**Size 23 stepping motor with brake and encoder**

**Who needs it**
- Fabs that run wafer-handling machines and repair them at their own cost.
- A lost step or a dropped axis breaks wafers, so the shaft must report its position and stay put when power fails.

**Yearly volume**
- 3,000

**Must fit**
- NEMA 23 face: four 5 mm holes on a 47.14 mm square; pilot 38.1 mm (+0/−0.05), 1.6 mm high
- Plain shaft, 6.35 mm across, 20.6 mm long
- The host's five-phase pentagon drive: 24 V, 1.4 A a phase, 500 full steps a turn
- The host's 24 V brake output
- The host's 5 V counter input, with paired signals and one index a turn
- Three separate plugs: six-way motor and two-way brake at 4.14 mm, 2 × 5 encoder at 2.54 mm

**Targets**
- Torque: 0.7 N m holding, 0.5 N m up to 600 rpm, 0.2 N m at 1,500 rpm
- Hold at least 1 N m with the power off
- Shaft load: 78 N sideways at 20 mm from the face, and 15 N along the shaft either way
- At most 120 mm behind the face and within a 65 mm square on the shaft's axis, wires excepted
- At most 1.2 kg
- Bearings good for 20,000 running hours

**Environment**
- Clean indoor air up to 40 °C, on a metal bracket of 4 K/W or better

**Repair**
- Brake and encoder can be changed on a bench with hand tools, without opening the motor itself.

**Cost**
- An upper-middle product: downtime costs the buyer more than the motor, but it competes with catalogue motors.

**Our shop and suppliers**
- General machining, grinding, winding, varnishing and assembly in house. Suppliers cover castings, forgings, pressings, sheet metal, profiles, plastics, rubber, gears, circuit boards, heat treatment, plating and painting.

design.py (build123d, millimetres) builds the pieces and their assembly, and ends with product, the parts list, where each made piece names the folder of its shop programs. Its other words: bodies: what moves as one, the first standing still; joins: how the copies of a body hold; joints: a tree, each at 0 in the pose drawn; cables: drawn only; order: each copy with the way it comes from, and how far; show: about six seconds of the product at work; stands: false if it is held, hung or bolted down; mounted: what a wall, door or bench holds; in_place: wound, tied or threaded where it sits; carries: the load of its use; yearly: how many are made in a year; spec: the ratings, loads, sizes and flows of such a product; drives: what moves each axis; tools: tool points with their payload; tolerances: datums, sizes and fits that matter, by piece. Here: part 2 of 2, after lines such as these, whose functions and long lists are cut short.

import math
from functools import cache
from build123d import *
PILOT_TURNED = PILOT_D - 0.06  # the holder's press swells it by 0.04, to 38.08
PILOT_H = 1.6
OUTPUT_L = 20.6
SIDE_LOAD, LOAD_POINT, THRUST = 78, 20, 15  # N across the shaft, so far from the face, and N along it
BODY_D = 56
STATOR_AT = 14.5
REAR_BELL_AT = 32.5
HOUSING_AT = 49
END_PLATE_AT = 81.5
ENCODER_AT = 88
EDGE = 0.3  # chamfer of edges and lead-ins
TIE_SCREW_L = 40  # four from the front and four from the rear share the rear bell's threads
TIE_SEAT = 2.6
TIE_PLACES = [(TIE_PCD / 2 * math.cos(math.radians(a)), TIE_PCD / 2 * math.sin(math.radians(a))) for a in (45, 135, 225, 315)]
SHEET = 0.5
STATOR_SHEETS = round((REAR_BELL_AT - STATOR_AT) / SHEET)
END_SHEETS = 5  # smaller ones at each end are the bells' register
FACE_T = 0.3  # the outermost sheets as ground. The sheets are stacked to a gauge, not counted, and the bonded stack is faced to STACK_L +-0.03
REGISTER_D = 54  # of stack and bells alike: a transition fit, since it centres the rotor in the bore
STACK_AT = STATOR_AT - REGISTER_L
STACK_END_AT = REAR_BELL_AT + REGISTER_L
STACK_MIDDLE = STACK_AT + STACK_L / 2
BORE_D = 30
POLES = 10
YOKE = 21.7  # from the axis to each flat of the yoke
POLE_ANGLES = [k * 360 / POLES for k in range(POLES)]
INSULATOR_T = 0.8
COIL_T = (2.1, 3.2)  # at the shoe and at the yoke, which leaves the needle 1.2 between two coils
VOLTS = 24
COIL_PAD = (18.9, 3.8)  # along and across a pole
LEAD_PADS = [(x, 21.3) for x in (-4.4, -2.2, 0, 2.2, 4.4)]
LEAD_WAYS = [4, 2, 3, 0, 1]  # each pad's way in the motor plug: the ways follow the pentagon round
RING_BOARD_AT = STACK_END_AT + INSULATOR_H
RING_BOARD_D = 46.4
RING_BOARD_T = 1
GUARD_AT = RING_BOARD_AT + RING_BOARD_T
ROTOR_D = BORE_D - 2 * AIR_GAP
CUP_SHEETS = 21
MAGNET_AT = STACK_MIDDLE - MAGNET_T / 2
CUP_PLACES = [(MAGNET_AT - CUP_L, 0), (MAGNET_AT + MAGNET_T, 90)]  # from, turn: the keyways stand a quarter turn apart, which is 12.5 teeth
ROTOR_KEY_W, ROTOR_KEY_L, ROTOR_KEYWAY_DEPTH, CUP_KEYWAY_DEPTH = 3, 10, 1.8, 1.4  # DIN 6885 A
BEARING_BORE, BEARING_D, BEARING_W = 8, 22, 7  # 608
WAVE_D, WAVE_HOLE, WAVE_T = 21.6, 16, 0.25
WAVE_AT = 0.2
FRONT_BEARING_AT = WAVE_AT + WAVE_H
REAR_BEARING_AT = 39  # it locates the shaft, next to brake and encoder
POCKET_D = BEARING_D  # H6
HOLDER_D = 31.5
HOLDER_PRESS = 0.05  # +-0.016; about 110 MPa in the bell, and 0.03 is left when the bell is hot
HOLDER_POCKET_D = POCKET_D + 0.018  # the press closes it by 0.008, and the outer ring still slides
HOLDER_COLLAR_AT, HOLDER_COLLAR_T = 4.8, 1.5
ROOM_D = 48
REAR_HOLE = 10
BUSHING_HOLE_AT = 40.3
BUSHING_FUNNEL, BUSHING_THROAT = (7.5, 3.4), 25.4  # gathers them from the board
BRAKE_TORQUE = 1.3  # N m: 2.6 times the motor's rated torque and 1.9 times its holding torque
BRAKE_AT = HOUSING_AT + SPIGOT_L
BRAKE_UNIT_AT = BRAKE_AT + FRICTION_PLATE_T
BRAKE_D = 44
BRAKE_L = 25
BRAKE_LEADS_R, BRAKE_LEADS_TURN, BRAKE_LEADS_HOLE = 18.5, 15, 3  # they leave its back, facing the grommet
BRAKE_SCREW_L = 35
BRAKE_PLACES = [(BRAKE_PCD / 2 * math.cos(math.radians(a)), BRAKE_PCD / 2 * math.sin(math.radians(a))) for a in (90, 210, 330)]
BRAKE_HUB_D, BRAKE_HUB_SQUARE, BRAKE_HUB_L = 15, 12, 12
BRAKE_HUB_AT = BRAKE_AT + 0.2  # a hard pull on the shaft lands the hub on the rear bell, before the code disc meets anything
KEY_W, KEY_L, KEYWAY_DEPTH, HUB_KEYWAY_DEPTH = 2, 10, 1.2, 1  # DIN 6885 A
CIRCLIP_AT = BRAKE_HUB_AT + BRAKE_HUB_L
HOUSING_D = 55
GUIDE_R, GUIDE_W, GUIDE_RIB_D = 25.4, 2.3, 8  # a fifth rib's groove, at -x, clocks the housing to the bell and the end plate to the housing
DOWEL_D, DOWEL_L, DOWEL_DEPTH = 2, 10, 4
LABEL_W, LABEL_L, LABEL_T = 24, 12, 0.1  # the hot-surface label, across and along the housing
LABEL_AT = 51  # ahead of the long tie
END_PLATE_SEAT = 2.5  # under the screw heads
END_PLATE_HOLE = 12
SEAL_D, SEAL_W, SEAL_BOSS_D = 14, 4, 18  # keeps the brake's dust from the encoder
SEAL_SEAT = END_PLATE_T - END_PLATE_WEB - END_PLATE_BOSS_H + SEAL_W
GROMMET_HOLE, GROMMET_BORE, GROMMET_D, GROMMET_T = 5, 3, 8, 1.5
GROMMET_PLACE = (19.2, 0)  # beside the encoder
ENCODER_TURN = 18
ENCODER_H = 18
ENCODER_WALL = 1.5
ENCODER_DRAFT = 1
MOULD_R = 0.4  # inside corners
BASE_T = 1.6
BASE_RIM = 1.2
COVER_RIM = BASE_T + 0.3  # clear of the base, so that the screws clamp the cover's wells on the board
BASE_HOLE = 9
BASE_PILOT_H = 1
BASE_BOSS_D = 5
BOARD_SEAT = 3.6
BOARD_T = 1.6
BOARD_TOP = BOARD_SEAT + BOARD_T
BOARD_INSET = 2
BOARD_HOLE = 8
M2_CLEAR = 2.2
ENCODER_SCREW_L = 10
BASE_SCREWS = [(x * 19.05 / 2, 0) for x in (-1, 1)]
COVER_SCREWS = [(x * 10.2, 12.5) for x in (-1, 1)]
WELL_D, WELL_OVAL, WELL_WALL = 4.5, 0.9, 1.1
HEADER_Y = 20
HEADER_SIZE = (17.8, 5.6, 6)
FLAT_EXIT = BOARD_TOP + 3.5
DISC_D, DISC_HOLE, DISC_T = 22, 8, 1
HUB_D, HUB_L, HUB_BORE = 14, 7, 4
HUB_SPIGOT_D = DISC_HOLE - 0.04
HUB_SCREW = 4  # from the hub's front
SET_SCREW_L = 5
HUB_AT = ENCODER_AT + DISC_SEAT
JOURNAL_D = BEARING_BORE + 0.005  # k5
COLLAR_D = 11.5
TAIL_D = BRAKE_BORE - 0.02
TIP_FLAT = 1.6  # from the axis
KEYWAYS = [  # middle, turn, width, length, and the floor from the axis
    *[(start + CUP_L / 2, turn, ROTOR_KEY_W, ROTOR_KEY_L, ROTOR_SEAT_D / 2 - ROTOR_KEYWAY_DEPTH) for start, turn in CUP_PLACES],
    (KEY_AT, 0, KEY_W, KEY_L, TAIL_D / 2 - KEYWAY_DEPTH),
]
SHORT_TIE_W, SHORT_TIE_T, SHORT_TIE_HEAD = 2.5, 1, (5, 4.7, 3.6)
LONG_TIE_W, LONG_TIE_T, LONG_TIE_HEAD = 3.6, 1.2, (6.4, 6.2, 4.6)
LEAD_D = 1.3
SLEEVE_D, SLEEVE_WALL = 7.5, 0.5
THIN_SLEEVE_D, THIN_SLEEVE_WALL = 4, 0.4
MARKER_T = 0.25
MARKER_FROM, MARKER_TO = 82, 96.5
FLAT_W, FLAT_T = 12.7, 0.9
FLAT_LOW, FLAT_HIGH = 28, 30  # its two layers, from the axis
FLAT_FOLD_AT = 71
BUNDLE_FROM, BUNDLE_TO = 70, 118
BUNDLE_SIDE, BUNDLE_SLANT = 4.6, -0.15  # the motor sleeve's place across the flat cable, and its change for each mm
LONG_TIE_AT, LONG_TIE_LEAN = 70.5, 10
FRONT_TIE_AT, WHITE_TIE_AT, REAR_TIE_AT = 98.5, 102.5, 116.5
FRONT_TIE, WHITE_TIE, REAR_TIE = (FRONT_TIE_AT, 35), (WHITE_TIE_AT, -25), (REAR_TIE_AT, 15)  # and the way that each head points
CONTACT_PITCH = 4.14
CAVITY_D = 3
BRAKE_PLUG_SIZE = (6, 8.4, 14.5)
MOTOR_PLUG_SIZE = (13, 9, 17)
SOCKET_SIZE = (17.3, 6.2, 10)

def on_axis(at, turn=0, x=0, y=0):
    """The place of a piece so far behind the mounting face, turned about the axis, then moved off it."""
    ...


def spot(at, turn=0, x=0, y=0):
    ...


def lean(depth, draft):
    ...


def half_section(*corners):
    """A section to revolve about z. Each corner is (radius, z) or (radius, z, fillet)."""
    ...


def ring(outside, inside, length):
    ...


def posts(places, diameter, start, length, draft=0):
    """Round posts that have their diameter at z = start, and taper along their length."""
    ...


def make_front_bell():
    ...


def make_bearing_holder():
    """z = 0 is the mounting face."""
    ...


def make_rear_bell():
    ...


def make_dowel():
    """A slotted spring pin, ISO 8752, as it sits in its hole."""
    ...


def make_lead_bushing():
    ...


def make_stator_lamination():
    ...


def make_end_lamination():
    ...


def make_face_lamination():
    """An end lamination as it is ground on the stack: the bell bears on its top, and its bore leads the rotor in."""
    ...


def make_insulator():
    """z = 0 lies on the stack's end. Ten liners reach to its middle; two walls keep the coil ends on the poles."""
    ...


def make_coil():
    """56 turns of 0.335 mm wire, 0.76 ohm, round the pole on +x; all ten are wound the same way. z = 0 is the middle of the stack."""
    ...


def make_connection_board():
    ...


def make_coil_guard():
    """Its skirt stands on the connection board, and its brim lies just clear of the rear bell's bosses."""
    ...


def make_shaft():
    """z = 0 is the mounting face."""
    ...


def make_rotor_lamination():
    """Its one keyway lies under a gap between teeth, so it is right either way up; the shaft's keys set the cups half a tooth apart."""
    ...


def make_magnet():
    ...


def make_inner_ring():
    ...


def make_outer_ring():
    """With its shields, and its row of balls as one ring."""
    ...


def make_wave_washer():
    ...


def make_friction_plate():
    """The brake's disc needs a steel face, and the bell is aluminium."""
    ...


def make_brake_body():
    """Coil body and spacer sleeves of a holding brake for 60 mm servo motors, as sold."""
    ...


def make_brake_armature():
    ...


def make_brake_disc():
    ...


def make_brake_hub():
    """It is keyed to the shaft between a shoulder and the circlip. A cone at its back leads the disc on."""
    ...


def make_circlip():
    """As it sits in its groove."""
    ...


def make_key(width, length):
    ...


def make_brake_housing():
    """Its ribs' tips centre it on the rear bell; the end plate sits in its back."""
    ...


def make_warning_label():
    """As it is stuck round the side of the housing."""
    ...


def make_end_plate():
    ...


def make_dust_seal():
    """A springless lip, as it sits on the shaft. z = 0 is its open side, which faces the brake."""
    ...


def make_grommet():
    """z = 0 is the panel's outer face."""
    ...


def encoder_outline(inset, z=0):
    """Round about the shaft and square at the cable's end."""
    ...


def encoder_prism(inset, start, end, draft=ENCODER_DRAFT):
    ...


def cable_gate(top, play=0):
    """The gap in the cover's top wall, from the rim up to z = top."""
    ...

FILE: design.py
@cache
def make_encoder_base():
    """z = 0 lies on the end plate. A tongue closes the cover's gate under the flat cable."""
    rim = ENCODER_WALL + 0.1
    with BuildPart() as room:
        add(encoder_prism(rim + BASE_RIM, BASE_T, BOARD_SEAT, -ENCODER_DRAFT))
        fillet(room.edges().group_by(Axis.Z)[0], MOULD_R)
    with BuildPart() as base:
        extrude(encoder_outline(0), amount=BASE_T)
        add(encoder_prism(rim, BASE_T, BOARD_SEAT))
        add(room.part, mode=Mode.SUBTRACT)
        add(posts(BASE_SCREWS + COVER_SCREWS, BASE_BOSS_D, BASE_T, BOARD_SEAT - BASE_T, ENCODER_DRAFT))
        tongue = FLAT_EXIT - FLAT_T / 2
        wall = encoder_prism(0, BASE_T, tongue) - encoder_prism(rim + 0.1, BASE_T, tongue, -ENCODER_DRAFT)
        add(cable_gate(tongue, 0.1) & wall)
        add(posts([(0, 0)], END_PLATE_HOLE - 0.1, 0, -BASE_PILOT_H))
        Hole(BASE_HOLE / 2)
        with Locations(*BASE_SCREWS, *COVER_SCREWS):
            Hole(M2_CLEAR / 2)
    return base.part


@cache
def encoder_cover_blank():
    """The cover's outside, with the wells for its screws."""
    with BuildPart() as blank:
        add(encoder_prism(0, COVER_RIM, ENCODER_H))
        fillet(blank.edges().group_by(Axis.Z)[-1], 1)
        with BuildSketch(Plane.XY.offset(BOARD_TOP + WELL_WALL)):  # oval, so that they core the side walls
            with Locations(*[(x + math.copysign(WELL_OVAL / 2, x), y) for x, y in COVER_SCREWS]):
                SlotCenterToCenter(WELL_OVAL, WELL_D)
        extrude(amount=ENCODER_H, taper=-ENCODER_DRAFT / 2, mode=Mode.SUBTRACT)
    return blank.part


def make_encoder_cover():
    roof = ENCODER_H - ENCODER_WALL
    with BuildPart() as room:
        add(encoder_prism(ENCODER_WALL, COVER_RIM, roof))
        fillet(room.edges().group_by(Axis.Z)[-1], MOULD_R)
        add(posts(COVER_SCREWS, WELL_D + 2 * WELL_WALL + 0.4, BOARD_TOP, roof, -ENCODER_DRAFT / 2), mode=Mode.SUBTRACT)
    with BuildPart() as cover:
        add(encoder_cover_blank())
        add(room.part, mode=Mode.SUBTRACT)
        add(cable_gate(FLAT_EXIT + FLAT_T / 2), mode=Mode.SUBTRACT)
        with Locations(*COVER_SCREWS):
            Hole(M2_CLEAR / 2)
    return cover.part


def make_encoder_board():
    with BuildPart() as board:
        extrude(encoder_outline(BOARD_INSET), amount=BOARD_T)
        Hole(BOARD_HOLE / 2)
        with Locations(*BASE_SCREWS, *COVER_SCREWS):
            Hole(M2_CLEAR / 2)
    return board.part


def make_header():
    """The flat cable is pressed into its side. z = 0 stands on the board; its pins are left out"""
    with BuildPart() as header:
        Box(*HEADER_SIZE, align=(Align.CENTER, Align.CENTER, Align.MIN))
        with Locations((0, 0, FLAT_EXIT - BOARD_TOP)):
            Box(FLAT_W, HEADER_SIZE[1], FLAT_T, mode=Mode.SUBTRACT)
    return header.part


def make_disc_hub():
    """z = 0 stops on the shaft's shoulder, level with the disc's track; the disc is bonded round the spigot."""
    bore, spigot, rim = HUB_BORE / 2, HUB_SPIGOT_D / 2, HUB_D / 2
    with BuildPart() as hub:
        revolve(half_section(
            (bore, EDGE), (bore + EDGE, 0), (spigot - EDGE, 0), (spigot, EDGE), (spigot, DISC_T), (rim, DISC_T),
            (rim, HUB_L - EDGE), (rim - EDGE, HUB_L), (bore, HUB_L)), Axis.Z)
        with BuildSketch(Plane.XZ):
            with Locations((0, HUB_SCREW)):
                Circle(3 / 2)
        extrude(amount=-HUB_D, mode=Mode.SUBTRACT)
    return hub.part


def make_code_disc():
    with BuildPart() as disc:
        add(ring(DISC_D, DISC_HOLE, DISC_T))
        chamfer(disc.edges().filter_by(GeomType.CIRCLE), EDGE / 2)
    return disc.part


# ================================================================ screws
def make_pan_screw(diameter, length):
    """ISO 7045, with a cross recess."""
    head, height = {2: (4, 1.6), 3: (5.6, 2.4)}[diameter]
    tip = 0.12 * diameter
    with BuildPart() as screw:
        revolve(half_section(
            (0, -length), (diameter / 2 - tip, -length), (diameter / 2, tip - length), (diameter / 2, 0), (head / 2, 0),
            (head / 2, height, 0.55 * height), (0, height)), Axis.Z)
        for z, span in ((0.3 * height, 0.2 * head), (height + 0.1, 0.58 * head)):
            with BuildSketch(Plane.XY.offset(z)):
                Rectangle(span, 0.14 * head)
                Rectangle(0.14 * head, span)
        loft(ruled=True, mode=Mode.SUBTRACT)
    return screw.part


def make_set_screw():
    """ISO 4026 M3."""
    with BuildPart() as screw:
        Cylinder(3 / 2, SET_SCREW_L, align=(Align.CENTER, Align.CENTER, Align.MAX))
        chamfer(screw.edges().sort_by(Axis.Z)[0], 0.36)
        with BuildSketch():
            RegularPolygon(0.75, 6, major_radius=False)
        extrude(amount=-1.2, mode=Mode.SUBTRACT)
    return screw.part


# ================================================================ harness
# It is laid out where it lies. The tied part is measured square to the encoder: across it, and out from the axis.
SLEEVE_OUT = FLAT_HIGH + FLAT_T / 2 + MARKER_T + SLEEVE_D / 2
THIN_SLEEVE_OUT = FLAT_HIGH + FLAT_T / 2 + THIN_SLEEVE_D / 2
THIN_SLEEVE_SIDE = 5.75  # beside the motor sleeve
REARWARD, UP = Vector(0, 1, 0), Vector(0, 0, 1)

SLEEVE_MOUTH, SLEEVE_END = (3.8, 56, 62.6), (-19, 161, 27)
SLEEVE_BEND, THIN_SLEEVE_BEND = 12, 10
FLAT_BENDS = [  # straight run, then the bend's angle, radius and skew
    (FLAT_LOW - 1.5 - HEADER_Y + HEADER_SIZE[1] / 2, 90, 1.5, 0),  # out of the encoder, and forward over the housing
    (ENCODER_AT + FLAT_EXIT - 1.5 - FLAT_FOLD_AT, -180, (FLAT_HIGH - FLAT_LOW) / 2, 0),  # back under the sleeve
    (BUNDLE_TO - FLAT_FOLD_AT, -54, 5, -9),  # down behind the encoder
    (30, 59, 5, 15), (19, -180, 2.5, 9), (11, 180, 2.5, -12), (13, 233, 5, 43),  # its spare length, in loose folds
]
FLAT_END = 14


@cache
def flat_cable_stretches():
    """The flat cable's runs and bends. Each is a row of stations: a plane square to the cable, and the line across it that stays straight."""
    start = on_axis(ENCODER_AT + FLAT_EXIT, ENCODER_TURN, 0, HEADER_Y - HEADER_SIZE[1] / 2) * Rot(-90, 0, 0) * Rot(0, 0, 180)
    plane = Plane(start)
    station, stretches = (plane, plane.x_dir), []
    for run, angle, radius, skew in FLAT_BENDS:
        plane = plane.offset(run)
        ruling = plane.x_dir + plane.z_dir * lean(1, skew)
        pivot = Axis(plane.origin - plane.y_dir * math.copysign(radius, angle), ruling)
        bend = []
        for k in range(13):
            swept = angle * k / 12
            slip = pivot.direction * lean(radius * math.radians(abs(swept)), skew)
            origin = pivot.position + (plane.origin - pivot.position).rotate(Axis((0, 0, 0), ruling), swept) + slip
            bend.append((Plane(origin, *[way.rotate(Axis((0, 0, 0), ruling), swept) for way in (plane.x_dir, plane.z_dir)]), ruling))
        stretches += [[station, bend[0]], bend]
        station = bend[-1]
        plane = station[0]
    return [*stretches, [station, (plane.offset(FLAT_END + SOCKET_SIZE[2] / 3), plane.x_dir)]]


SOCKET = flat_cable_stretches()[-1][0][0].offset(FLAT_END)
BRAKE_PLUG = Plane((3, 70.5, 70.5), x_dir=(1, 0, 0), z_dir=(-0.05, 0, 1))
MOTOR_PLUG = Plane((-13, 167, 15.53), x_dir=(0, 1, 0.2), z_dir=(0.75, 0.13, -0.65))


def sleeve_side(at):
    return BUNDLE_SIDE + BUNDLE_SLANT * (at - BUNDLE_FROM)


def on_sleeve(at):
    return spot(at, ENCODER_TURN, sleeve_side(at), SLEEVE_OUT)


def on_thin_sleeve(at):
    return spot(at, ENCODER_TURN, sleeve_side(at) + THIN_SLEEVE_SIDE, THIN_SLEEVE_OUT)


@cache
def sleeve_path():
    """From the bushing along the bundle, and down to the motor plug."""
    return FilletPolyline(SLEEVE_MOUTH, on_sleeve(BUNDLE_FROM - 4), on_sleeve(BUNDLE_TO + 9), SLEEVE_END, radius=SLEEVE_BEND).wire()


@cache
def thin_sleeve_path():
    """From the grommet round behind the encoder, and forward along the bundle."""
    beside = [spot(at, ENCODER_TURN, *GROMMET_PLACE) for at in (ENCODER_AT + GROMMET_T + 1, BUNDLE_TO + 19)]
    return FilletPolyline(*beside, on_thin_sleeve(BUNDLE_TO + 10), on_thin_sleeve(LONG_TIE_AT + 3), radius=THIN_SLEEVE_BEND).wire()


def tube_along(path, diameter, wall):
    with BuildPart() as tube:
        with BuildSketch(Plane(path @ 0, z_dir=path % 0)):
            Circle(diameter / 2)
            Circle(diameter / 2 - wall, mode=Mode.SUBTRACT)
        sweep(path=path)
    return tube.part


def make_motor_sleeve():
    return tube_along(sleeve_path(), SLEEVE_D, SLEEVE_WALL)


def make_brake_sleeve():
    return tube_along(thin_sleeve_path(), THIN_SLEEVE_D, THIN_SLEEVE_WALL)


def make_marker():
    return tube_along(Edge.make_line(on_sleeve(MARKER_FROM), on_sleeve(MARKER_TO)), SLEEVE_D + 2 * MARKER_T, MARKER_T)


def make_flat_cable():
    corners = [[
        [plane.origin + ruling * x * FLAT_W / 2 + plane.y_dir * y * FLAT_T / 2 for plane, ruling in stretch] for x, y in ((1, 1), (-1, 1), (-1, -1), (1, -1))
    ] for stretch in flat_cable_stretches()]
    faces = [Face(Wire.make_polygon([points[end] for points in corners[end]])) for end in (0, -1)]
    for stretch in corners:
        edges = [Edge.make_spline(points, parameters=list(range(len(points)))) for points in stretch]
        faces += [Face.make_surface_from_curves(a, b) for a, b in zip(edges, edges[1:] + edges[:1])]
    with BuildPart() as cable:
        add(Solid(Shell(faces)))
    return cable.part


def belt(circles, grow):
    """The taut outline round circles (x, y, radius), which are listed anticlockwise."""
    with BuildSketch() as outline:
        corners = []
        for (x0, y0, r0), (x1, y1, r1) in zip(circles, circles[1:] + circles[:1]):
            angle = math.atan2(y1 - y0, x1 - x0) - math.acos((r0 - r1) / math.dist((x0, y0), (x1, y1)))
            corners.append([(x + (r + grow) * math.cos(angle), y + (r + grow) * math.sin(angle)) for x, y, r in ((x0, y0, r0), (x1, y1, r1))])
        with BuildLine():
            for (x, y, r), before, after in zip(circles, corners[-1:] + corners, corners):
                start, end = (math.degrees(math.atan2(p[1] - y, p[0] - x)) for p in (before[1], after[0]))
                CenterArc((x, y), r + grow, start, (end - start) % 360)
                Line(*after)
        make_face()
    return outline.sketch


def bundle_circles(at, width):
    """What a tie closes on: the flat cable's near edge, the thin sleeve and the motor sleeve."""
    slant = abs(BUNDLE_SLANT) * width / 2
    return [
        (sleeve_side(at) + THIN_SLEEVE_SIDE, THIN_SLEEVE_OUT, THIN_SLEEVE_D / 2 + slant),
        (sleeve_side(at), SLEEVE_OUT, SLEEVE_D / 2 + slant),
        (-FLAT_W / 2, FLAT_HIGH, FLAT_T / 2),
    ]


def tie_head(circle, angle, width, size):
    """The ratchet head, standing on the strap where it passes a circle, with the tail cut flush."""
    x, y, radius = circle
    with BuildPart() as head:
        with BuildSketch(Plane.YZ.offset(radius + EDGE)):
            RectangleRounded(*size[:2], 1)
        extrude(amount=size[2] - EDGE)
        fillet(head.faces().sort_by(Axis.X)[-1].edges(), 0.4)
        with BuildSketch(head.faces().sort_by(Axis.X)[-1]):
            Rectangle(2, width)
        extrude(amount=-1, mode=Mode.SUBTRACT)
    return Location((x, y, 0), (0, 0, angle)) * head.part


def make_short_tie(at, head_angle):
    circles = [*bundle_circles(at, SHORT_TIE_W), (FLAT_W / 2, FLAT_HIGH, FLAT_T / 2)]
    with BuildPart() as tie:
        extrude(belt(circles, SHORT_TIE_T), amount=SHORT_TIE_W / 2, both=True)
        extrude(belt(circles, 0), amount=SHORT_TIE_W / 2, both=True, mode=Mode.SUBTRACT)
        add(tie_head(circles[0], head_angle, SHORT_TIE_W, SHORT_TIE_HEAD))
    return tie.part


def make_long_tie():
    """Round the housing and the bundle; the bundle draws it rearward at the top."""
    top = lean(SLEEVE_OUT, LONG_TIE_LEAN)
    circles = [*bundle_circles(LONG_TIE_AT + top, LONG_TIE_W + 2), (0, 0, HOUSING_D / 2)]
    with BuildPart() as tie:
        extrude(belt(circles, LONG_TIE_T), amount=2 * top, both=True)
        extrude(belt(circles, 0), amount=2 * top, both=True, mode=Mode.SUBTRACT)
        Box(2 * HOUSING_D, 2 * HOUSING_D, LONG_TIE_W, rotation=(LONG_TIE_LEAN, 0, 0), mode=Mode.INTERSECT)
        with Locations((0, 0, lean(FLAT_HIGH, LONG_TIE_LEAN))):
            add(tie_head(circles[2], 135, LONG_TIE_W, LONG_TIE_HEAD))
    return tie.part


BRAKE_CONTACTS = [(0, y * CONTACT_PITCH / 2) for y in (-1, 1)]
MOTOR_CONTACTS = [(x * CONTACT_PITCH, y * CONTACT_PITCH / 2) for y in (-1, 1) for x in (-1, 0, 1)]
CRIMP_DEPTH = 4


def plug_block(size, contacts):
    """A crimp housing: the wires enter at z = 0, and the contacts open at the far end."""
    with BuildPart() as block:
        with BuildSketch():
            RectangleRounded(*size[:2], 0.6)
        extrude(amount=size[2])
        add(posts(contacts, CAVITY_D, 0, CRIMP_DEPTH), mode=Mode.SUBTRACT)
        add(posts(contacts, CAVITY_D, size[2], -size[2] / 2), mode=Mode.SUBTRACT)
    return block.part


def make_brake_plug():
    thick, wide, long = BRAKE_PLUG_SIZE
    with BuildPart() as plug:
        add(plug_block(BRAKE_PLUG_SIZE, BRAKE_CONTACTS))
        with Locations((-thick / 2, 0, long)):  # the keying blade
            Box(1.2, wide - 1.2, 3, align=(Align.MIN, Align.CENTER, Align.MIN))
        with BuildSketch(Plane.XZ):  # the catch, with its ramp
            Polygon((thick / 2, 6), (thick / 2 + 1.2, 6), (thick / 2 + 1.2, 7), (thick / 2, 11), align=None)
        extrude(amount=wide / 4, both=True)
        with Locations((0, 0, 4.5)):  # the stops for a panel
            with Locations((0, -wide / 2, 0), (0, wide / 2, 0)):
                Box(thick - 3, 2, 2)
        with Locations((0, -wide / 2, 6), (0, wide / 2, 6)):  # the keying grooves
            Box(1, 1, long / 3, align=(Align.CENTER, Align.CENTER, Align.MIN), mode=Mode.SUBTRACT)
        with Locations((thick / 2, 0, 6)):  # the rib behind the catch
            Box(1, wide - 1.2, 1, align=(Align.CENTER, Align.CENTER, Align.MAX))
    return plug.part


def make_motor_plug():
    wide, thick, long = MOTOR_PLUG_SIZE
    with BuildPart() as plug:
        add(plug_block(MOTOR_PLUG_SIZE, MOTOR_CONTACTS))
        with BuildSketch(Plane.XZ) as latch:  # a latch each side, with a finger pad and a hook
            Polygon(*[(wide / 2 + x, z) for x, z in ((0, 7), (1.4, 7), (1.8, 1), (3, 1), (2.6, long), (1.6, long), (0.7, long - 2), (1.5, long - 2), (1.4, 9), (0, 9))], align=None)
            mirror(latch.sketch_local, Plane.YZ)
        extrude(amount=thick / 4, both=True)
        with Locations((0, thick / 2, long)):  # the keying rib
            Box(1.6, 2, long / 2, align=(Align.CENTER, Align.CENTER, Align.MAX))
    return plug.part


def make_encoder_socket():
    """Two rows of five at 2.54. The flat cable enters under the strain relief at z = 0."""
    wide, thick, long = SOCKET_SIZE
    with BuildPart() as socket:
        Box(*SOCKET_SIZE, align=(Align.CENTER, Align.CENTER, Align.MIN))
        chamfer(socket.edges().group_by(Axis.Z)[-1], EDGE)
        Box(FLAT_W, FLAT_T, long / 3, align=(Align.CENTER, Align.CENTER, Align.MIN), mode=Mode.SUBTRACT)
        with Locations((0, 0, long / 3 + 1)):  # the seam of the cap
            with Locations((0, -thick / 2, 0), (0, thick / 2, 0)):
                Box(wide - 3, 1, 0.6, mode=Mode.SUBTRACT)
        with Locations((0, -thick / 2, long)):  # the polarising bump
            Box(3.6, 1.6, long / 2, align=(Align.CENTER, Align.CENTER, Align.MAX))
        with Locations((0, thick / 2, 0.75 * long)):  # the contacts' windows
            with GridLocations(2.54, 1, 5, 1):
                Box(1.2, 1, long / 4, mode=Mode.SUBTRACT)
        with Locations((-wide / 2, 0, 0), (wide / 2, 0, 0)):  # the strain relief's clips
            Box(1.6, thick / 2, long / 2, align=(Align.CENTER, Align.CENTER, Align.MIN))
        with BuildSketch(Plane.XY.offset(long)):
            with GridLocations(2.54, 2.54, 5, 2):
                Rectangle(1.2, 1.2)
        extrude(amount=-long / 2, mode=Mode.SUBTRACT)
    return socket.part


if __name__ == "__main__":
    stator_lamination, end_lamination, rotor_lamination = make_stator_lamination(), make_end_lamination(), make_rotor_lamination()
    insulator, coil, inner_ring, outer_ring = make_insulator(), make_coil(), make_inner_ring(), make_outer_ring()
    tie_screw, brake_screw, encoder_screw = make_pan_screw(3, TIE_SCREW_L), make_pan_screw(3, BRAKE_SCREW_L), make_pan_screw(2, ENCODER_SCREW_L)
    face_lamination, rotor_key = make_face_lamination(), make_key(ROTOR_KEY_W, ROTOR_KEY_L)
    key_places = [on_axis(middle, turn, 0, floor) * Rot(-90, 0, 90) for middle, turn, _, _, floor in KEYWAYS]
    forward = Rot(180, 0, 0)
    assembly = Compound(children=[
        on_axis(0) * make_front_bell(),  # Front bell-1
        on_axis(0) * make_bearing_holder(),  # Bearing holder-1
        on_axis(STACK_AT + FACE_T) * forward * face_lamination,  # Face lamination-1
        on_axis(STACK_END_AT - FACE_T) * face_lamination,  # Face lamination-2
        *[on_axis(start + k * SHEET) * end_lamination for start in (STACK_AT + FACE_T, REAR_BELL_AT) for k in range(END_SHEETS)],  # End lamination
        *[on_axis(at) * stator_lamination for at in (STATOR_AT, REAR_BELL_AT - SHEET)],  # Shoulder lamination
        *[on_axis(STATOR_AT + k * SHEET) * stator_lamination for k in range(1, STATOR_SHEETS - 1)],  # Stator lamination
        on_axis(STACK_AT) * forward * insulator,  # Insulator-1
        on_axis(STACK_END_AT) * insulator,  # Insulator-2
        *[on_axis(STACK_MIDDLE, angle) * coil for angle in POLE_ANGLES],  # Coil
        on_axis(RING_BOARD_AT) * make_connection_board(),  # Connection board-1
        on_axis(GUARD_AT) * make_coil_guard(),  # Coil guard-1
        on_axis(STACK_END_AT) * make_lead_bushing(),  # Lead bushing-1
        on_axis(STACK_END_AT) * make_rear_bell(),  # Rear bell-1
        on_axis(HOUSING_AT - DOWEL_DEPTH, 0, -GUIDE_R) * make_dowel(),  # Dowel-1
        *[on_axis(TIE_SEAT, 0, *place) * forward * tie_screw for place in TIE_PLACES],  # Tie screw
        on_axis(0) * make_shaft(),  # Shaft-1
        *[place * rotor_key for place in key_places[:2]],  # Rotor key
        *[on_axis(start + k * SHEET, turn) * rotor_lamination for start, turn in CUP_PLACES for k in range(CUP_SHEETS)],  # Rotor lamination
        on_axis(MAGNET_AT) * make_magnet(),  # Magnet-1
        *[on_axis(at) * inner_ring for at in (FRONT_BEARING_AT, REAR_BEARING_AT)],  # Bearing inner ring
        *[on_axis(at) * outer_ring for at in (FRONT_BEARING_AT, REAR_BEARING_AT)],  # Bearing outer ring
        on_axis(WAVE_AT) * make_wave_washer(),  # Wave washer-1
        key_places[2] * make_key(KEY_W, KEY_L),  # Key-1
        on_axis(BRAKE_HUB_AT) * make_brake_hub(),  # Brake hub-1
        on_axis(CIRCLIP_AT) * make_circlip(),  # Circlip-1
        on_axis(BRAKE_AT) * make_friction_plate(),  # Friction plate-1
        on_axis(BRAKE_UNIT_AT) * make_brake_body(),  # Brake body-1
        on_axis(BRAKE_UNIT_AT) * make_brake_armature(),  # Brake armature-1
        on_axis(BRAKE_UNIT_AT) * make_brake_disc(),  # Brake disc-1
        *[on_axis(BRAKE_UNIT_AT + BRAKE_L, 0, *place) * brake_screw for place in BRAKE_PLACES],  # Brake screw
        on_axis(HOUSING_AT) * make_brake_housing(),  # Brake housing-1
        on_axis(LABEL_AT) * make_warning_label(),  # Warning label-1
        on_axis(END_PLATE_AT) * make_end_plate(),  # End plate-1
        on_axis(END_PLATE_AT + SEAL_SEAT - SEAL_W) * make_dust_seal(),  # Dust seal-1
        on_axis(ENCODER_AT, ENCODER_TURN, *GROMMET_PLACE) * make_grommet(),  # Grommet-1
        *[on_axis(END_PLATE_AT + END_PLATE_SEAT, 0, *place) * tie_screw for place in TIE_PLACES],  # Housing screw
        on_axis(ENCODER_AT, ENCODER_TURN) * make_encoder_base(),  # Encoder base-1
        on_axis(ENCODER_AT + BOARD_SEAT, ENCODER_TURN) * make_encoder_board(),  # Encoder board-1
        on_axis(ENCODER_AT + BOARD_TOP, ENCODER_TURN, 0, HEADER_Y) * make_header(),  # Cable header-1
        *[on_axis(ENCODER_AT + BOARD_TOP, ENCODER_TURN, *place) * encoder_screw for place in BASE_SCREWS],  # Encoder screw
        on_axis(HUB_AT) * make_disc_hub(),  # Disc hub-1
        on_axis(HUB_AT) * make_code_disc(),  # Code disc-1
        on_axis(HUB_AT + HUB_SCREW, 0, 0, TIP_FLAT + SET_SCREW_L) * Rot(-90, 0, 0) * make_set_screw(),  # Set screw-1
        on_axis(ENCODER_AT, ENCODER_TURN) * make_encoder_cover(),  # Encoder cover-1
        *[on_axis(ENCODER_AT + BOARD_TOP + WELL_WALL, ENCODER_TURN, *place) * encoder_screw for place in COVER_SCREWS],  # Encoder screw
        Location() * make_flat_cable(),  # Flat cable-1
        Location() * make_motor_sleeve(),  # Motor sleeve-1
        Location() * make_marker(),  # Marker sleeve-1
        Location() * make_brake_sleeve(),  # Brake sleeve-1
        on_axis(LONG_TIE_AT, ENCODER_TURN) * make_long_tie(),  # Long tie-1
        on_axis(FRONT_TIE_AT, ENCODER_TURN) * make_short_tie(*FRONT_TIE),  # Front tie-1
        on_axis(WHITE_TIE_AT, ENCODER_TURN) * make_short_tie(*WHITE_TIE),  # White tie-1
        on_axis(REAR_TIE_AT, ENCODER_TURN) * make_short_tie(*REAR_TIE),  # Rear tie-1
        BRAKE_PLUG.location * make_brake_plug(),  # Brake plug-1
        MOTOR_PLUG.location * make_motor_plug(),  # Motor plug-1
        SOCKET.location * make_encoder_socket(),  # Encoder socket-1
    ])


# ================================================================ product
def made(folder, material, finish):
    return {"folder": folder, "material": material, "finish": finish}


def bought(name, material, finish, grams, **more):
    return {"bought": name, "material": material, "finish": finish, "grams": grams, **more}


def long_screw(finish):
    thread = {"male": True, "d": 3, "pitch": 0.5, "from": [0, 0, 0], "to": [0, 0, -TIE_SCREW_L]}
    return bought(f"pan head screw DIN 7985 M3 x {TIE_SCREW_L}, cross recess, 8.8", "bolt steel 23MnB4", finish, 2.4, threads=[thread])


def round_band(diameter, z, size, position=None):
    return {"at": [0, 0, z], "d": diameter, "size": size, **({"position": position} if position else {})}


def face_band(radius, z):
    return {"at": [radius, 0, z], "place": SHOULDER_PLACE}


def copies(name, count, first=1):
    return [f"{name}-{n}" for n in range(first, first + count)]


def put(names, way=(0, 1, 0), travel=60):
    return {"put": [names] if isinstance(names, str) else names, "from": list(way), "travel": travel}


def through(*stations):
    return [["frame", list(Vector(point)), list(Vector(way).normalized())] for point, way in stations]


BLACK, FLAT_GREY = "#23272d paint", "#b4b4b6 plastic"
BRAKE = f"spring-applied holding brake for servo motors, {BRAKE_TORQUE} N m, 24 V, 7.2 W, class F, {BRAKE_D} x {BRAKE_L}, for a square hub {BRAKE_HUB_SQUARE}"
STACK = ["Face lamination-1", *copies("End lamination", END_SHEETS), "Shoulder lamination-1", *copies("Stator lamination", STATOR_SHEETS - 2),
         "Shoulder lamination-2", *copies("End lamination", END_SHEETS, END_SHEETS + 1), "Face lamination-2"]
CUPS = copies("Rotor lamination", 2 * CUP_SHEETS)
CORE = CUPS[:CUP_SHEETS] + ["Magnet-1"] + CUPS[CUP_SHEETS:]
COILS = copies("Coil", POLES)
SHORT_TIES = ["Front tie-1", "White tie-1", "Rear tie-1"]
FRONT = (0, -1, 0)
BORED_TRUE, GROUND_TRUE = 0.02, 0.01  # position of the seats that hold the air gap
SHOULDER_PLACE = 0.02  # of the faces that set the preload and the shaft's stop
JOURNAL_K5 = [-0.004, 0.002]


def coil_leads():
    """Both ends of each coil rise to their pads on the connection board."""
    along, across = COIL_PAD
    return [
        {"d": 0.37, "finish": "copper", "through": through(*[(spot(at, angle, along, side * across), REARWARD) for at in (STACK_END_AT + INSULATOR_T + COIL_T[0], RING_BOARD_AT)])}
        for angle in POLE_ANGLES for side in (-1, 1)
    ]


def inside(path, offset, count=14):
    """Stations of a lead that lies in a sleeve, off its middle by (across, up) at the mouth."""
    across, stations = Vector(1, 0, 0), []
    for k in range(count + 1):
        point, way = path @ (k / count), path % (k / count)
        across = (across - way * across.dot(way)).normalized()
        stations.append((point + across * offset[0] + across.cross(way) * offset[1], way))
    return stations


def motor_leads():
    """Each is bent flat at its pad, and leaves over the board's edge."""
    colours = ["#7a2028", "#e8dc8a", "#ecebe0", "#141414", "#3a6ea8"]
    in_sleeve = [(2.2, -1.4), (2.2, 0.8), (1, 1.7), (-0.4, 1.9), (-1.8, 1.4)]
    leads, flat = [], RING_BOARD_AT + RING_BOARD_T + LEAD_D / 2
    for n, (colour, pad, offset, way) in enumerate(zip(colours, LEAD_PADS, in_sleeve, LEAD_WAYS)):
        x, at = (n - 2) * LEAD_D / 2, BUSHING_HOLE_AT + (-1) ** n * 0.43 * LEAD_D
        start, edge = spot(flat, 0, *pad), spot(flat, 0, (pad[0] + x) / 2, RING_BOARD_D / 2)
        throat, hole = spot(at, 0, x, BUSHING_THROAT), spot(at, 0, x, BODY_D / 2)
        leads.append({"d": LEAD_D, "finish": f"{colour} plastic", "through": through(
            (start, edge - start), (edge, throat - start), (throat, UP), (hole, UP),
            (hole + Vector(0.5 + offset[0] / 2, 6.5, 5.4 + offset[1]), (0.2, 1, 0.1)), *inside(sleeve_path(), offset),
            *[(MOTOR_PLUG.from_local_coords((*MOTOR_CONTACTS[way], depth)), MOTOR_PLUG.z_dir) for depth in (0, CRIMP_DEPTH)])})
    return leads


def flat_cable_core():
    """The conductors, along the flat cable's middle."""
    planes = [plane for stretch in flat_cable_stretches() for plane, _ in stretch[:-1:3]] + [flat_cable_stretches()[-1][-1][0]]
    return {"d": FLAT_T, "finish": FLAT_GREY, "through": through(*[(plane.origin, plane.z_dir) for plane in planes])}


def brake_leads():
    """Straight from the brake's back through the grommet, well inside the housing's screws."""
    leads = []
    for colour, side, contact in zip(("#141414", "#ecebe0"), (-1, 1), BRAKE_CONTACTS):
        apart = side * 0.7
        leads.append({"d": LEAD_D, "finish": f"{colour} plastic", "through": through(
            *[(spot(BRAKE_UNIT_AT + BRAKE_L - depth, BRAKE_LEADS_TURN, BRAKE_LEADS_R, apart), REARWARD) for depth in (BRAKE_LEADS_HOLE, 0)],
            (spot(ENCODER_AT - 2 * GROMMET_T, ENCODER_TURN, GROMMET_PLACE[0], apart), REARWARD), *inside(thin_sleeve_path(), (0, apart)),
            (BRAKE_PLUG.from_local_coords((*contact, 0)), BRAKE_PLUG.z_dir), (BRAKE_PLUG.from_local_coords((*contact, CRIMP_DEPTH)), BRAKE_PLUG.z_dir))})
    return leads


product = {
    "name": "Size 23 five-phase stepping motor with brake and encoder",
    "yearly": 3000,
    "pieces": {
        "Front bell": made("front_bell", "aluminium A380", "aluminium"),
        "Bearing holder": made("bearing_holder", "free-cutting steel 11SMnPb30", "#8e8c92 steel"),
        # The sheets' grinding and paint are listed with each sheet, but are done on the bonded stack
        "Stator lamination": made("stator_lamination", "electrical steel M400-50A", BLACK),
        "Shoulder lamination": made("stator_lamination", "electrical steel M400-50A", "bright steel"),  # under the mask when the stack is painted
        "End lamination": made("end_lamination", "electrical steel M400-50A", "steel"),
        "Face lamination": made("face_lamination", "electrical steel M400-50A", "bright steel"),  # from the end lamination's die
        "Insulator": made("insulator", "PA6-GF30", "#e6e2d3 plastic"),
        "Coil": bought("enamelled copper winding wire 0.335 mm, class F, 56 turns", "copper", "copper", 3.1),
        "Connection board": made("connection_board", "FR4", "green"),
        "Coil guard": made("coil_guard", "PA6", "#e9ecee plastic"),
        "Lead bushing": made("lead_bushing", "silicone", "#bdb880 plastic"),
        "Rear bell": made("rear_bell", "aluminium A380", BLACK),
        "Dowel": bought(f"slotted spring pin ISO 8752 {DOWEL_D} x {DOWEL_L}, heavy duty, 2.82 kN", "spring steel", "oiled spring steel", 0.146, flexible=True),
        "Tie screw": long_screw("#bfae72 zinc steel"),
        "Shaft": made("shaft", "stainless steel 303", "stainless steel"),
        "Rotor key": bought("parallel key DIN6885 A 3 x 3 x 10, steel C45", "steel C45", "steel", 0.66),
        "Rotor lamination": made("rotor_lamination", "electrical steel M400-50A", "steel"),
        "Magnet": bought("rotor magnet, neodymium N38SH, ground to 28 x 10.3 x 2", "neodymium magnet", "nickel", 8),
        "Bearing inner ring": {"bought": "BEARING 608"},
        "Bearing outer ring": {"bought": "BEARING 608"},
        "Wave washer": bought("wave spring washer for bearing 608, 21.6 x 16 x 0.25, 1.9 free, 42 N at 0.9", "spring steel", "bright steel", 0.32, flexible=True),
        "Key": bought("parallel key DIN6885 A 2 x 2 x 10, steel C45", "steel C45", "steel", 0.3),
        "Brake hub": bought("square hub for a holding brake, 12 x 12, bore 6 H7, keyway 2", "steel C45", "steel", 10),
        "Circlip": bought("shaft circlip DIN 471 6 x 0.7, groove 5.7 x 0.8", "spring steel", "blackened spring steel", 0.143, flexible=True),
        "Friction plate": made("friction_plate", "steel C45", "#6f7072 steel"),
        "Brake body": bought(BRAKE, "mild steel S235", "zinc steel", 145),
        "Brake armature": bought(BRAKE, "mild steel S235", "#55575b steel", 23),
        "Brake disc": bought(BRAKE, "moulded friction lining", "#3a342e plastic", 5),
        "Brake screw": {"bought": f"ISO7045 M3x{BRAKE_SCREW_L}"},
        "Brake housing": made("brake_housing", "aluminium 6063-T6", BLACK),
        "Warning label": bought(f"hot-surface warning label ISO 7010 W017, {LABEL_W} x {LABEL_L}, self-adhesive polyester, 120 C", "polyester", "#f2c200 plastic", 0.04, flexible=True),
        "End plate": made("end_plate", "aluminium A380", BLACK),

        "Dust seal": bought("rotary shaft seal 6 x 14 x 4, springless greased lip, FKM", "rubber FKM", "black rubber", 1),
        "Grommet": bought("rubber grommet for a 5 mm hole, 5 x 3, 1.5 mm panel", "rubber", "black rubber", 0.19, flexible=True),
        "Housing screw": long_screw("blackened steel"),
        "Encoder base": made("encoder_base", "PBT-GF30", "black plastic"),
        "Encoder board": made("encoder_board", "FR4", "green"),
        "Cable header": bought("IDC board header 2 x 5, 2.54 mm, 1 A", "PBT", "#9a9a98 plastic", 1.2),
        "Encoder screw": {"bought": f"ISO7045 M2x{ENCODER_SCREW_L}"},
        "Disc hub": made("disc_hub", "aluminium 6061-T6", "aluminium"),
        "Code disc": bought("reflective glass code disc 22 x 8 x 1, 500 lines and index", "glass", "chrome", 0.8),
        "Set screw": {"bought": f"ISO4026 M3x{SET_SCREW_L}"},
        "Encoder cover": made("encoder_cover", "PBT-GF30", "black plastic"),
        "Flat cable": bought("flat ribbon cable, 10 ways, 28 AWG, 1.27 mm, 105 C", "PVC", FLAT_GREY, 5, flexible=True),
        "Motor sleeve": bought("PVC cable sleeving 7.5 x 0.5", "PVC", "#2e2f35 plastic", 2.5, flexible=True),
        "Marker sleeve": bought("heat-shrink cable marker sleeve 9.5", "polyolefin", "#e2e2de plastic", 0.1, flexible=True),
        "Brake sleeve": bought("PVC cable sleeving 4 x 0.4", "PVC", "black plastic", 0.7, flexible=True),
        "Long tie": bought("cable tie 3.6 x 300, nylon, 180 N", "pa66", "black plastic", 1.38, flexible=True),
        "Front tie": bought("cable tie 2.5 x 100, nylon, 80 N", "pa66", "black plastic", 0.3, flexible=True),
        "White tie": bought("cable tie 2.5 x 100, nylon, 80 N", "pa66", "white plastic", 0.3, flexible=True),
        "Rear tie": bought("cable tie 2.5 x 100, nylon, 80 N", "pa66", "black plastic", 0.3, flexible=True),
        "Brake plug": bought("crimp plug, 2 ways, 4.14 mm, keyed, 5 A", "pa66", "#9c3a32 plastic", 1.5),
        "Motor plug": bought("crimp plug, 6 ways, 4.14 mm, keyed, 5 A", "pa66", "#9c3a32 plastic", 4),
        "Encoder socket": bought("IDC cable socket 2 x 5, 2.54 mm, keyed, 1 A", "PBT", "#a3a3a0 plastic", 2),
    },
    "tolerances": {  # sizes hold after coating; the sheets' sizes hold on the ground stack and rotor
        "Front bell": {
            "datums": [[ROOM_D / 2 + 1, 0, STACK_AT], [REGISTER_D / 2, 0, STACK_AT + 1]],
            "features": [round_band(REGISTER_D, STACK_AT + 1, "JS6"), round_band(HOLDER_D, 1, "JS6", BORED_TRUE),
                         round_band(PILOT_TURNED, -PILOT_H / 2, "h6"), face_band(HOLDER_D / 2 + 1, HOLDER_COLLAR_AT)],
        },
        "Bearing holder": {
            "datums": [[HOLDER_D / 2 + 1, 0, HOLDER_COLLAR_AT], [(HOLDER_D + HOLDER_PRESS) / 2, 0, 1]],
            "features": [round_band(HOLDER_D + HOLDER_PRESS, 1, "js6"), round_band(HOLDER_POCKET_D, FRONT_BEARING_AT + 1, "H6", BORED_TRUE),
                         face_band(WAVE_D / 2 - 1, WAVE_AT)],
        },
        "Rear bell": {
            "datums": [[ROOM_D / 2 + 1, 0, 0], [REGISTER_D / 2, 0, -1]],
            "features": [round_band(REGISTER_D, -1, "JS6"), round_band(POCKET_D, REAR_BEARING_AT + 1 - STACK_END_AT, "H6", BORED_TRUE),
                         face_band(POCKET_D / 2 - 1, REAR_BEARING_AT + BEARING_W - STACK_END_AT), face_band(REAR_HOLE / 2 + 1, BRAKE_AT - STACK_END_AT)],
        },
        "Shaft": {
            "datums": [[JOURNAL_D / 2 + EDGE, 0, REAR_BEARING_AT], [JOURNAL_D / 2, 0, REAR_BEARING_AT + 1]],
            "features": [*[round_band(JOURNAL_D, at + 1, JOURNAL_K5) for at in (FRONT_BEARING_AT, REAR_BEARING_AT)],
                         face_band(COLLAR_D / 2 - 1, FRONT_BEARING_AT + BEARING_W), face_band(TAIL_D / 2 + EDGE, BRAKE_HUB_AT)],
        },
        "End lamination": {
            "datums": [[YOKE + 1, 0, 0], [REGISTER_D / 2, 0, SHEET / 2]],
            "features": [round_band(REGISTER_D, SHEET / 2, "js5"), round_band(BORE_D, SHEET / 2, "JS5", GROUND_TRUE)],
        },
        **{name: {"features": [round_band(BORE_D, SHEET / 2, "JS5")]} for name in ("Stator lamination", "Shoulder lamination")},
        "Rotor lamination": {"features": [round_band(ROTOR_D, SHEET / 2, "js5", GROUND_TRUE)]},
    },
    "bodies": {
        "frame": ["Front bell-1"],
        "rotor": ["Shaft-1", *CORE, *copies("Rotor key", 2), *copies("Bearing inner ring", 2), "Key-1", "Brake hub-1", "Circlip-1", "Brake disc-1",
                  "Disc hub-1", "Code disc-1", "Set screw-1"],
    },
    "joins": [
        ["Bearing holder-1", "Front bell-1", "press"],
        ["Dowel-1", "Rear bell-1", "press"],
        ["Dust seal-1", "End plate-1", "press"],
        *[[a, b, "glue"] for stack in (STACK, CORE) for a, b in zip(stack, stack[1:])],  # the sheets' bonding varnish, and epoxy at the magnet
        *[[name, "Insulator-2", "tie"] for name in COILS],  # each coil is wound round both insulators and its pole
        ["Connection board-1", "Insulator-2", "glue"],  # the winding's varnish
        ["Coil guard-1", "Connection board-1", "glue"],  # the same varnish
        *[[name, "Shaft-1", "press"] for name in CUPS + copies("Bearing inner ring", 2)],
        ["Code disc-1", "Disc hub-1", "glue"],
        ["Cable header-1", "Encoder board-1", "solder"],
        *[["Flat cable-1", plug, "crimp"] for plug in ("Cable header-1", "Encoder socket-1")],  # pressed onto forked contacts
        ["Marker sleeve-1", "Motor sleeve-1", "crimp"],  # shrunk on by heat
        ["Warning label-1", "Brake housing-1", "glue"],  # its own adhesive
        ["Long tie-1", "Brake housing-1", "tie"],
        # The ties flatten the sleeves onto their leads, and so take a pull on the plugs; the sleeves are drawn round
        *[[tie, held, "tie"] for tie in ["Long tie-1", *SHORT_TIES] for held in ("Motor sleeve-1", "Brake sleeve-1", "Flat cable-1")],
    ],
    "joints": [{"name": "shaft", "type": "hinge", "on": "frame", "moves": "rotor", "at": list(spot(0)), "axis": list(REARWARD)}],
    "drives": [{"joint": "shaft", "by": ["Stator lamination-1", "Rotor lamination-5"], "rated": 0.5, "peak": 0.7, "speed": 9000, "brake": True}],
    "tools": [{"on": "Shaft-1", "at": list(spot(-LOAD_POINT)), "payload_kg": round(SIDE_LOAD / 9.81)}],
    # Motor: the host's pentagon chopper, 24 V, 1.4 A a phase and up to 2.8 A a lead; five 22 AWG leads from the motor plug to the connection board.
    # Brake: the host's brake output with its varistor, 24 V, 0.3 A; two leads from the brake plug. When the host's stop circuit cuts the supply,
    # it closes and holds with 1.3 N m.
    # Encoder: the host's counter input, 5 V, 0.15 A; the flat cable from the encoder socket to the board's header carries A, B and index as pairs.
    # The host fuses all three. Motor and brake give off 21 W. They are rated in air up to 40 C, on a metal bracket of 4 K/W or better
    # (aluminium, 150 x 150 x 6): the end plate then reaches 95 C at most. The reader bears 115 C, the line driver 125 and the windings 155.
    "cables": [*coil_leads(), *motor_leads(), *brake_leads(), flat_cable_core()],
    "order": [  # every screw has a dry locking patch on its thread, which its name leaves out
        {"group": "stator", "steps": [
            {"put": STACK[:1]}, *[put(name, travel=5) for name in STACK[1:]],
            put("Insulator-1", FRONT, 20), put("Insulator-2", travel=20),
            {"put": COILS, "in_place": "wound"},
            put("Connection board-1", travel=10), put("Coil guard-1", travel=10),
        ]},
        {"group": "rotor", "steps": [
            {"put": ["Shaft-1"]}, put("Rotor key-1", UP, 10), *[put(name, travel=100) for name in CORE[:CUP_SHEETS + 1]],
            put("Rotor key-2", (1, 0, 0), 20), *[put(name, travel=100) for name in CUPS[CUP_SHEETS:]],
            put(["Bearing inner ring-1", "Bearing outer ring-1"], FRONT, 35), put(["Bearing inner ring-2", "Bearing outer ring-2"], travel=70),
        ]},
        {"group": "disc", "steps": [{"put": ["Disc hub-1"]}, put("Code disc-1", FRONT, 10)]},
        {"group": "reader", "steps": [{"put": ["Encoder board-1"]}, put("Cable header-1", travel=15)]},
        {"group": "bell", "steps": [{"put": ["Rear bell-1"]}, put("Dowel-1", travel=10)]},
        {"group": "end", "steps": [{"put": ["End plate-1"]}, put("Dust seal-1", FRONT, 10), put("Grommet-1", travel=10)]},
        {"put": ["Front bell-1"]},
        put("Bearing holder-1", travel=20),
        put("Wave washer-1", travel=20),
        put("@rotor", travel=40),
        put("@stator", travel=100),  # on a jig's slide, in line with the bush that holds the shaft's output end; the rotor isn't magnetised yet
        put("Lead bushing-1", UP, 15),
        put("@bell", travel=80),
        put(copies("Tie screw", 4), FRONT, 50),  # the closed motor is then magnetised along its axis
        put("Key-1", UP, 10),
        put("Brake hub-1"),
        put("Circlip-1"),
        put("Friction plate-1"),
        put(["Brake body-1", "Brake armature-1", "Brake disc-1"]),
        put(copies("Brake screw", 3), travel=65),
        put("Brake housing-1"),
        put("Warning label-1", (-1, 0, 0), 10),
        put("@end", travel=35),
        put(copies("Housing screw", 4), travel=65),
        put("Encoder base-1", travel=20),
        put("@reader", travel=20),
        {"put": ["Flat cable-1"], "in_place": "threaded"},  # it comes with the board and its header, and is folded here
        put(copies("Encoder screw", 2), travel=25),
        put("@disc", travel=15),
        put("Set screw-1", UP, 10),
        put("Encoder cover-1", travel=20),
        put(copies("Encoder screw", 2, 3), travel=25),
        {"put": ["Motor sleeve-1"], "in_place": "threaded"},
        {"put": ["Marker sleeve-1"], "in_place": "threaded"},
        {"put": ["Brake sleeve-1"], "in_place": "threaded"},
        put("Brake plug-1", BRAKE_PLUG.z_dir, 10),
        put("Motor plug-1", (0, 1, 0), 30),
        put("Encoder socket-1", SOCKET.z_dir, 10),
        {"put": ["Long tie-1", *SHORT_TIES], "in_place": "tied"},
    ],
    "show": [
        {"move": {"shaft": 90}, "seconds": 0.8}, {"move": {"shaft": 180}, "seconds": 0.8},
        {"move": {"shaft": 900}, "seconds": 2.4, "steady": True}, {"move": {"shaft": 0}, "seconds": 2},
    ],
    "carries": [{"on": ["Shaft-1"], "newtons": SIDE_LOAD}],
    "stands": False,  # in use its flange is bolted to the host's bracket
    "mounted": ["Front bell-1"],
    "spec": {
        "grams": 1050,
        "volts": VOLTS,
        "mates": [["Front bell-1", "NEMA 23"]],
        "loads": [
            {"on": "Shaft-1", "newtons": SIDE_LOAD, "way": [0, 0, -1], "at": list(spot(-LOAD_POINT))},
            {"on": "Shaft-1", "newtons": THRUST, "way": [0, 1, 0], "at": list(spot(-OUTPUT_L))},
            {"joint": "shaft", "newton_metres": 0.7},
        ],
    },
}
